**Kick-off: 3U vented blanking panel for 19-inch racks**

Installers of audio-video and network racks leave spare units between equipment. They need a vented blanking panel that closes three units, keeps hands and dropped objects out, and lets cooling air through. We expect to sell 4,000 a year.

**Fit (EIA-310 / IEC 60297)**
- Front 482.6 mm wide, within a 3U space 133.35 mm high.
- Rail holes on centres 465.1 mm across and 57.15 mm in height, 38.1 mm from the space's top and bottom. The clear opening between the rails is 450 mm.
- The rack supplies M6, M5, 10-32 or 12-24 screws, cage nuts and toothed washers.
- At most 15 mm front to back, to leave room for cables.

**Use**
- One person fits or removes it from the front with a screwdriver, without disturbing the neighbours. Mass 0.65 kg at most.
- At least 35% of the whole front is open to air. A 12 mm test finger must not enter.
- No lasting set from a 50 N thumb or a 100 N flat hand on the middle of the front.
- Dry indoor rooms. The front is satin black, to match the racks.
- Any touchable metal connects to the rail through 0.1 ohm at most, with no sign of the earthing on the front.

**Cost**
Works cost is €8 at most, boxed, including its share of any tooling. Smaller panels in the range will sell in similar numbers.

**Making it**
We are a general enclosure maker with cutting, pressing, folding, welding, machining and assembly in house. Our regular suppliers cover extrusions, plastic mouldings, castings, plating, painting, printed labels and fasteners.

---

## What the rack fixes, and what a hand does to it

The rack sets the width, the height, the hole centres and the 450 mm opening. I choose how to span that opening, how to vent it and how to earth it.

Two pushes size the panel:

- **Thumb, 50 N.** It lands on one or two of the strips between the openings, so it tests the vent pattern.
- **Flat hand, 100 N.** It bends the whole panel between the rails. Taken as a point load midway between screws 465.1 mm apart, the moment is 100 × 465.1 / 4 = 11,600 N mm.

## Spanning the rails with a face full of holes

The vents leave only a narrow continuous margin along the top and bottom, about 7 mm each. Those two margins carry the hand's push to the rails.

| Layout | Result at 100 N | Verdict |
|---|---|---|
| Flat steel plate, 3 mm | Two margins give 2 × 7.0 × 3² / 6 = 21 mm³. Even with the ends held rigid, stress is 5,800 / 21 = 276 MPa. Mass is about 0.85 kg | Bends for good, too heavy |
| Folded aluminium, 1.5 mm | Light, but quarter-hard 5754 yields at about 130 MPa and the pushes give about 119 MPa. It sags three times as far as steel | Too little margin |
| Folded steel, 1.5 mm | 119 MPa against a usual yield of 210 MPa | Chosen |

Folding the top and bottom edges back turns each margin into an angle beam. With 12 mm overall depth, each angle has a section modulus of about 49 mm³, so half the moment gives 5,800 / 49 = 119 MPa. At 8 mm depth the modulus drops to 22 mm³ and the stress rises to 264 MPa, which is past yield. Twelve millimetres also stays inside the 15 mm limit.

The flanges are 440 mm long and pass between the rails with 5 mm at each end. The face runs on past them as two flat ears, whose backs meet the rails and set the depth.

## Venting without weak strips

The openings must be narrower than 12 mm and total at least 35% of the front.

| Pattern | Open area | Problem |
|---|---|---|
| Round holes, 8 mm on an 11 mm triangular pitch | 37% | About 470 holes, nearly four times the punching |
| Upright slots, full field height | 47% | A thumb on two free bars: 25 × 118.5 / 8 = 370 N mm each, or 238 MPa |
| Upright slots, three to a column | 43% | Chosen |

The slots are 6.35 mm wide on a 10.5 mm pitch, which leaves bars 4.15 mm wide. There are 40 columns and 120 slots. Two bridges in each column, 3 or 3.5 mm high, tie neighbouring bars together so that they share a local push.

Each group of five columns has long-short-long slots in its outer two and medium-long-medium in its inner three. The lengths are 45.5, 33 and 21.5 mm, and the group repeats eight times.

The open area is 27,400 mm² of a 64,000 mm² front. It drops to about 42% once the coat has narrowed the slots.

## The thumb chooses the thickness

I assume that the bridges spread a thumb's 50 N over four bars, each held at the margins. The moment is 12.5 × 118.5 / 8 = 185 N mm. A bar's modulus is 4.15 × 1.5² / 6 = 1.56 mm³.

| Sheet | Bar stress | Panel mass |
|---|---|---|
| 1.2 mm | 186 MPa | 0.43 kg |
| 1.5 mm | 119 MPa | 0.53 kg |
| 2.0 mm | 67 MPa | 0.7 kg |

The 1.2 mm sheet leaves about a tenth below yield, too little for a sum that rests on an assumed spread. The 2 mm sheet breaks the mass limit. I take 1.5 mm.

## Holes that forgive the rails

Each ear has two level obround holes, 10.5 × 7.5 mm. After a 0.07 mm coat, an M6 screw has about 2.2 mm of play each way across and 0.7 mm each way in height. With the thinnest screw, 10-32, the panel can shift 2.8 mm sideways, and the flange still clears the rail by about 2.1 mm.

## Earthing through a painted panel

Powder coat gives the satin black front but insulates the steel. A welded stud would add an operation and could mark the front. Instead, a 20 mm square on the back of one ear, round its upper hole, is masked from the coat. The rack's toothed washer sits there and bites into both panel and rail. Tape protects the bare steel until fitting.

## Four thousand a year, with no die of its own

A press die for the whole pattern needs 124 punches. If it cost €30,000, three years' sales would carry €2.50 a panel, nearly a third of the cost limit. A laser would cut about 11 m per panel: 9.8 m of slots, 1.3 m of outline and the holes. A turret punch makes each slot with one hit, and the smaller panels can share some of the tools.

| Piece | Material | Process | What it asks of the shape |
|---|---|---|---|
| Panel | Cold-rolled steel DC01, 1.5 mm | Turret punch, show face up | Three slot lengths, one slot width; webs and notches at least one thickness wide; burrs face the rear |
| | | Level and deburr | A field this open can bow, so it is flattened before folding |
| | | Press brake, two folds | Inside radius 0.8 mm, folded across the rolling direction; slots end 4.7 mm from the start of the bend |
| | | Satin black powder coat, about 70 µm | Room for the coat in holes and height; earth land masked |

Each flange end needs a relief notch, or the fold would tear into the ear. The notch is 1.5 mm wide and 3.05 mm deep, 0.75 mm past the start of the bend. The ear's corner beside it is rounded to 1.5 mm. The face's outer corners and the flanges' free corners have a 2.5 mm radius.

Nothing is bought in except sheet, the coating from our regular painter, masking tape and packing. Screws, nuts and washers come with the rack.

## From sheet to rack

1. Punch, level, deburr, fold, mask, coat, inspect and box.
2. At the rack, fit cage nuts if the rails need them.
3. Peel the tape and offer up the panel, flanges inward, with the toothed washer between the bare land and the rail.
4. Start the lower two screws, then the upper two. Centre the panel and tighten.

Removal is four screws and a straight pull forward.

## Check against the brief

| Target | Verdict |
|---|---|
| 482.6 mm front, standard hole centres | Met: drawn 482.6 mm wide, with holes at 465.1 × 57.15 mm |
| Within 133.35 mm height | Met when centred: 132.7 mm coated, 0.33 mm free at each edge |
| Passes the 450 mm opening | Met: at least 2.1 mm clear with the panel pushed sideways |
| All four screw sizes | Met: coated holes are 7.36 mm high |
| Depth up to 15 mm | Met: 12 mm |
| Mass up to 0.65 kg | Met: 0.53 kg, plus about 0.01 kg of coat |
| Open area at least 35% | Met: about 42% coated |
| 12 mm finger kept out | Met: slots are 6.35 mm before coating |
| Dropped objects kept out | Open: coated slots stop anything over 6.2 mm thick, but a coin or small screw can pass; the buyer must say what has to be stopped |
| 50 N thumb, no set | To be tested: 119 MPa estimated |
| 100 N hand, no set | To be tested: 119 MPa in the flanges; perhaps 140 MPa at the slot ends. EN 10130 lets a designer count on only 140 MPa from DC01, so for both pushes the sheet must be ordered with a certified yield of at least 210 MPa |
| Satin black front, earthing unseen | Open: the coat is satin black and the bare land is on the back, but a coated sample must be matched to the racks, and the earth contact still to come must not show |
| Dry indoor rooms | Met by about 70 µm of powder coat, except at the bare land, which awaits the rustproof contact |
| Earth path up to 0.1 ohm | Missed: the path fails if the tape stays on or the washer is left out; the panel needs its own contact, then a test |
| Fitted and removed from the front by one person | Met: four screws, no neighbour moved |
| Works cost up to €8 | Not costed, and the earth contact will add to it; served by one plain steel sheet, shared punch tools and no joining so far. Sheet, work, coat, contact, box and tooling share must be added up before release |

Weak spots I accept:

- A 200 N shove doubles the flange stress to 238 MPa and starts to bend the panel for good. So could 100 N applied wholly at one long edge.
- The vertical play in the holes exceeds the 0.33 mm edge gap, so the installer must centre the panel before tightening.

One I don't accept: the earth path depends on the installer peeling the tape and fitting the washer, and if either is forgotten, a loose live wire could make the panel a shock risk. Before release, the panel must gain its own rustproof contact, within the €8, that earths it as the screws are tightened. Two things have to be worked out: how to hold a toothed contact behind the ear without marking the front, and whether its teeth bite through a painted rail with all four screw sizes. The model doesn't have this contact yet.

design.py (build123d, millimetres) builds the pieces and their assembly, and ends with product, the parts list, where each made piece names the folder of its shop programs. Its other words: bodies: what moves as one, the first standing still; order: each copy with the way it comes from, and how far; stands: false if it is held, hung or bolted down; mounted: what a wall, door or bench holds; part_of: the larger machine; yearly: how many are made in a year; spec: the ratings, loads, sizes and flows of such a product; tools: tool points with their payload.

FILE: design.py
from build123d import *


# Rack face: EIA-310 / IEC 60297, 19-inch, 3U
UNIT = 44.45
UNITS = 3
WIDTH = 482.6
HEIGHT = UNITS * UNIT - 0.8
HOLE_PITCH_X = 465.1
HOLE_PITCH_Z = 57.15
HOLE_LENGTH = 10.5  # obround, for M6, M5, 10-32 or 12-24 rack screws
HOLE_WIDTH = 7.5
CORNER_RADIUS = 2.5  # on the flanges' free corners too
EARTH_LAND = 20  # bare square behind the upper right hole, for the rack's toothed washer

# Sheet and flanges
THICKNESS = 1.5  # the bars between the slots bear a thumb's push
BEND_RADIUS = 0.8  # inside
BEND_OUTSIDE = BEND_RADIUS + THICKNESS
FLANGE_LENGTH = 440  # passes the 450 between the rails
DEPTH = 12  # over the flanges
RELIEF_WIDTH = 1.5
RELIEF_DEPTH = BEND_OUTSIDE + RELIEF_WIDTH / 2
EAR_RADIUS = 1.5  # the ear's corner beside a relief

# Vents: eight groups of five columns, three slots to a column
SLOT_WIDTH = 6.35
SLOT_LONG = 45.5
SLOT_MEDIUM = 33
SLOT_SHORT = 21.5
SLOT_PITCH = 10.5
FIELD_HEIGHT = 118.5
GROUPS = 8
GROUP_COLUMNS = 5
GROUP_PITCH = GROUP_COLUMNS * SLOT_PITCH
OUTER_PITCH = GROUP_PITCH - SLOT_PITCH
GROUP_SLOTS = [  # length, then its grid about the group's middle: pitch across, pitch up, columns, rows
    (SLOT_LONG, (OUTER_PITCH, FIELD_HEIGHT - SLOT_LONG, 2, 2)),  # outer columns, top and bottom
    (SLOT_SHORT, (OUTER_PITCH, 0, 2, 1)),  # outer columns, middle
    (SLOT_MEDIUM, (SLOT_PITCH, FIELD_HEIGHT - SLOT_MEDIUM, GROUP_COLUMNS - 2, 2)),  # inner columns, top and bottom
    (SLOT_LONG, (SLOT_PITCH, 0, GROUP_COLUMNS - 2, 1)),  # inner columns, middle
]


def make_panel():
    """One folded sheet. The origin is the middle of the show face; the flanges point to +y."""
    with BuildPart() as panel:
        # Face and ears, with a relief at each end of each bend
        with BuildSketch(Plane.XZ) as face:
            RectangleRounded(WIDTH, HEIGHT, CORNER_RADIUS)
            with GridLocations(FLANGE_LENGTH + RELIEF_WIDTH, HEIGHT, 2, 2):
                SlotOverall(2 * RELIEF_DEPTH, RELIEF_WIDTH, rotation=90, mode=Mode.SUBTRACT)
            with GridLocations(0, HEIGHT, 1, 2):
                Rectangle(FLANGE_LENGTH, 2 * BEND_OUTSIDE, mode=Mode.SUBTRACT)
            edge_corners = face.vertices().group_by(lambda v: abs(v.Y))[-1]
            fillet(edge_corners.group_by(lambda v: abs(v.X))[0], EAR_RADIUS)
        extrude(amount=-THICKNESS)

        # Top and bottom flanges: a channel section, folded back between the ears
        with BuildSketch(Plane.YZ) as channel:
            Rectangle(DEPTH, HEIGHT, align=(Align.MIN, Align.CENTER))
            fillet(channel.vertices().group_by(Axis.X)[0], BEND_OUTSIDE)
            with Locations((THICKNESS, 0)):
                RectangleRounded(2 * DEPTH, HEIGHT - 2 * THICKNESS, BEND_RADIUS,
                                 align=(Align.MIN, Align.CENTER), mode=Mode.SUBTRACT)
        extrude(amount=FLANGE_LENGTH / 2, both=True)
        fillet(panel.edges().filter_by(Axis.Z).group_by(Axis.Y)[-1], CORNER_RADIUS)

        # Rack holes
        with BuildSketch(Plane.XZ):
            with GridLocations(HOLE_PITCH_X, HOLE_PITCH_Z, 2, 2):
                SlotOverall(HOLE_LENGTH, HOLE_WIDTH)
        extrude(amount=-THICKNESS, mode=Mode.SUBTRACT)

        # Vent slots
        with BuildSketch(Plane.XZ):
            for length, grid in GROUP_SLOTS:
                with GridLocations(GROUP_PITCH, 0, GROUPS, 1), GridLocations(*grid):
                    SlotOverall(length, SLOT_WIDTH, rotation=90)
        extrude(amount=-THICKNESS, mode=Mode.SUBTRACT)
    return panel.part


if __name__ == "__main__":
    panel = make_panel()
    assembly = Compound(children=[
        Location((0, 0, HEIGHT / 2)) * panel,  # Panel-1
    ])

product = {
    "name": "3U vented rack blanking panel",
    "yearly": 4000,
    # The finish is a satin black powder coat
    "pieces": {"Panel": {"folder": "panel", "material": "steel DC01", "finish": "#333333 paint"}},
    "bodies": {"panel": ["Panel-1"]},
    "order": [{"put": ["Panel-1"], "from": [0, -1, 0], "travel": DEPTH}],
    "stands": False,
    "mounted": ["Panel-1"],  # by its two ears only, under four screws that belong to the rack
    "part_of": "19-inch rack",
    "spec": {
        "size": [WIDTH, DEPTH, HEIGHT],
        "grams": 530,
        "mates": [["Panel-1", f"rack 19 {UNITS}U"]],
        "swap": {"pull": [0, -1, 0], "grip": "Panel-1", "tools": True},  # no handle: held by its ears
        "air": {"in": [0, -1, 0]},  # a passive intake, with no heat or fan of its own
        "loads": [
            {"on": "Panel-1", "newtons": 50, "way": [0, 1, 0], "at": [0, 0, HEIGHT / 2]},  # a thumb on the middle bars
            {"on": "Panel-1", "newtons": 100, "way": [0, 1, 0]},  # a flat hand on the face
        ],
    },
}
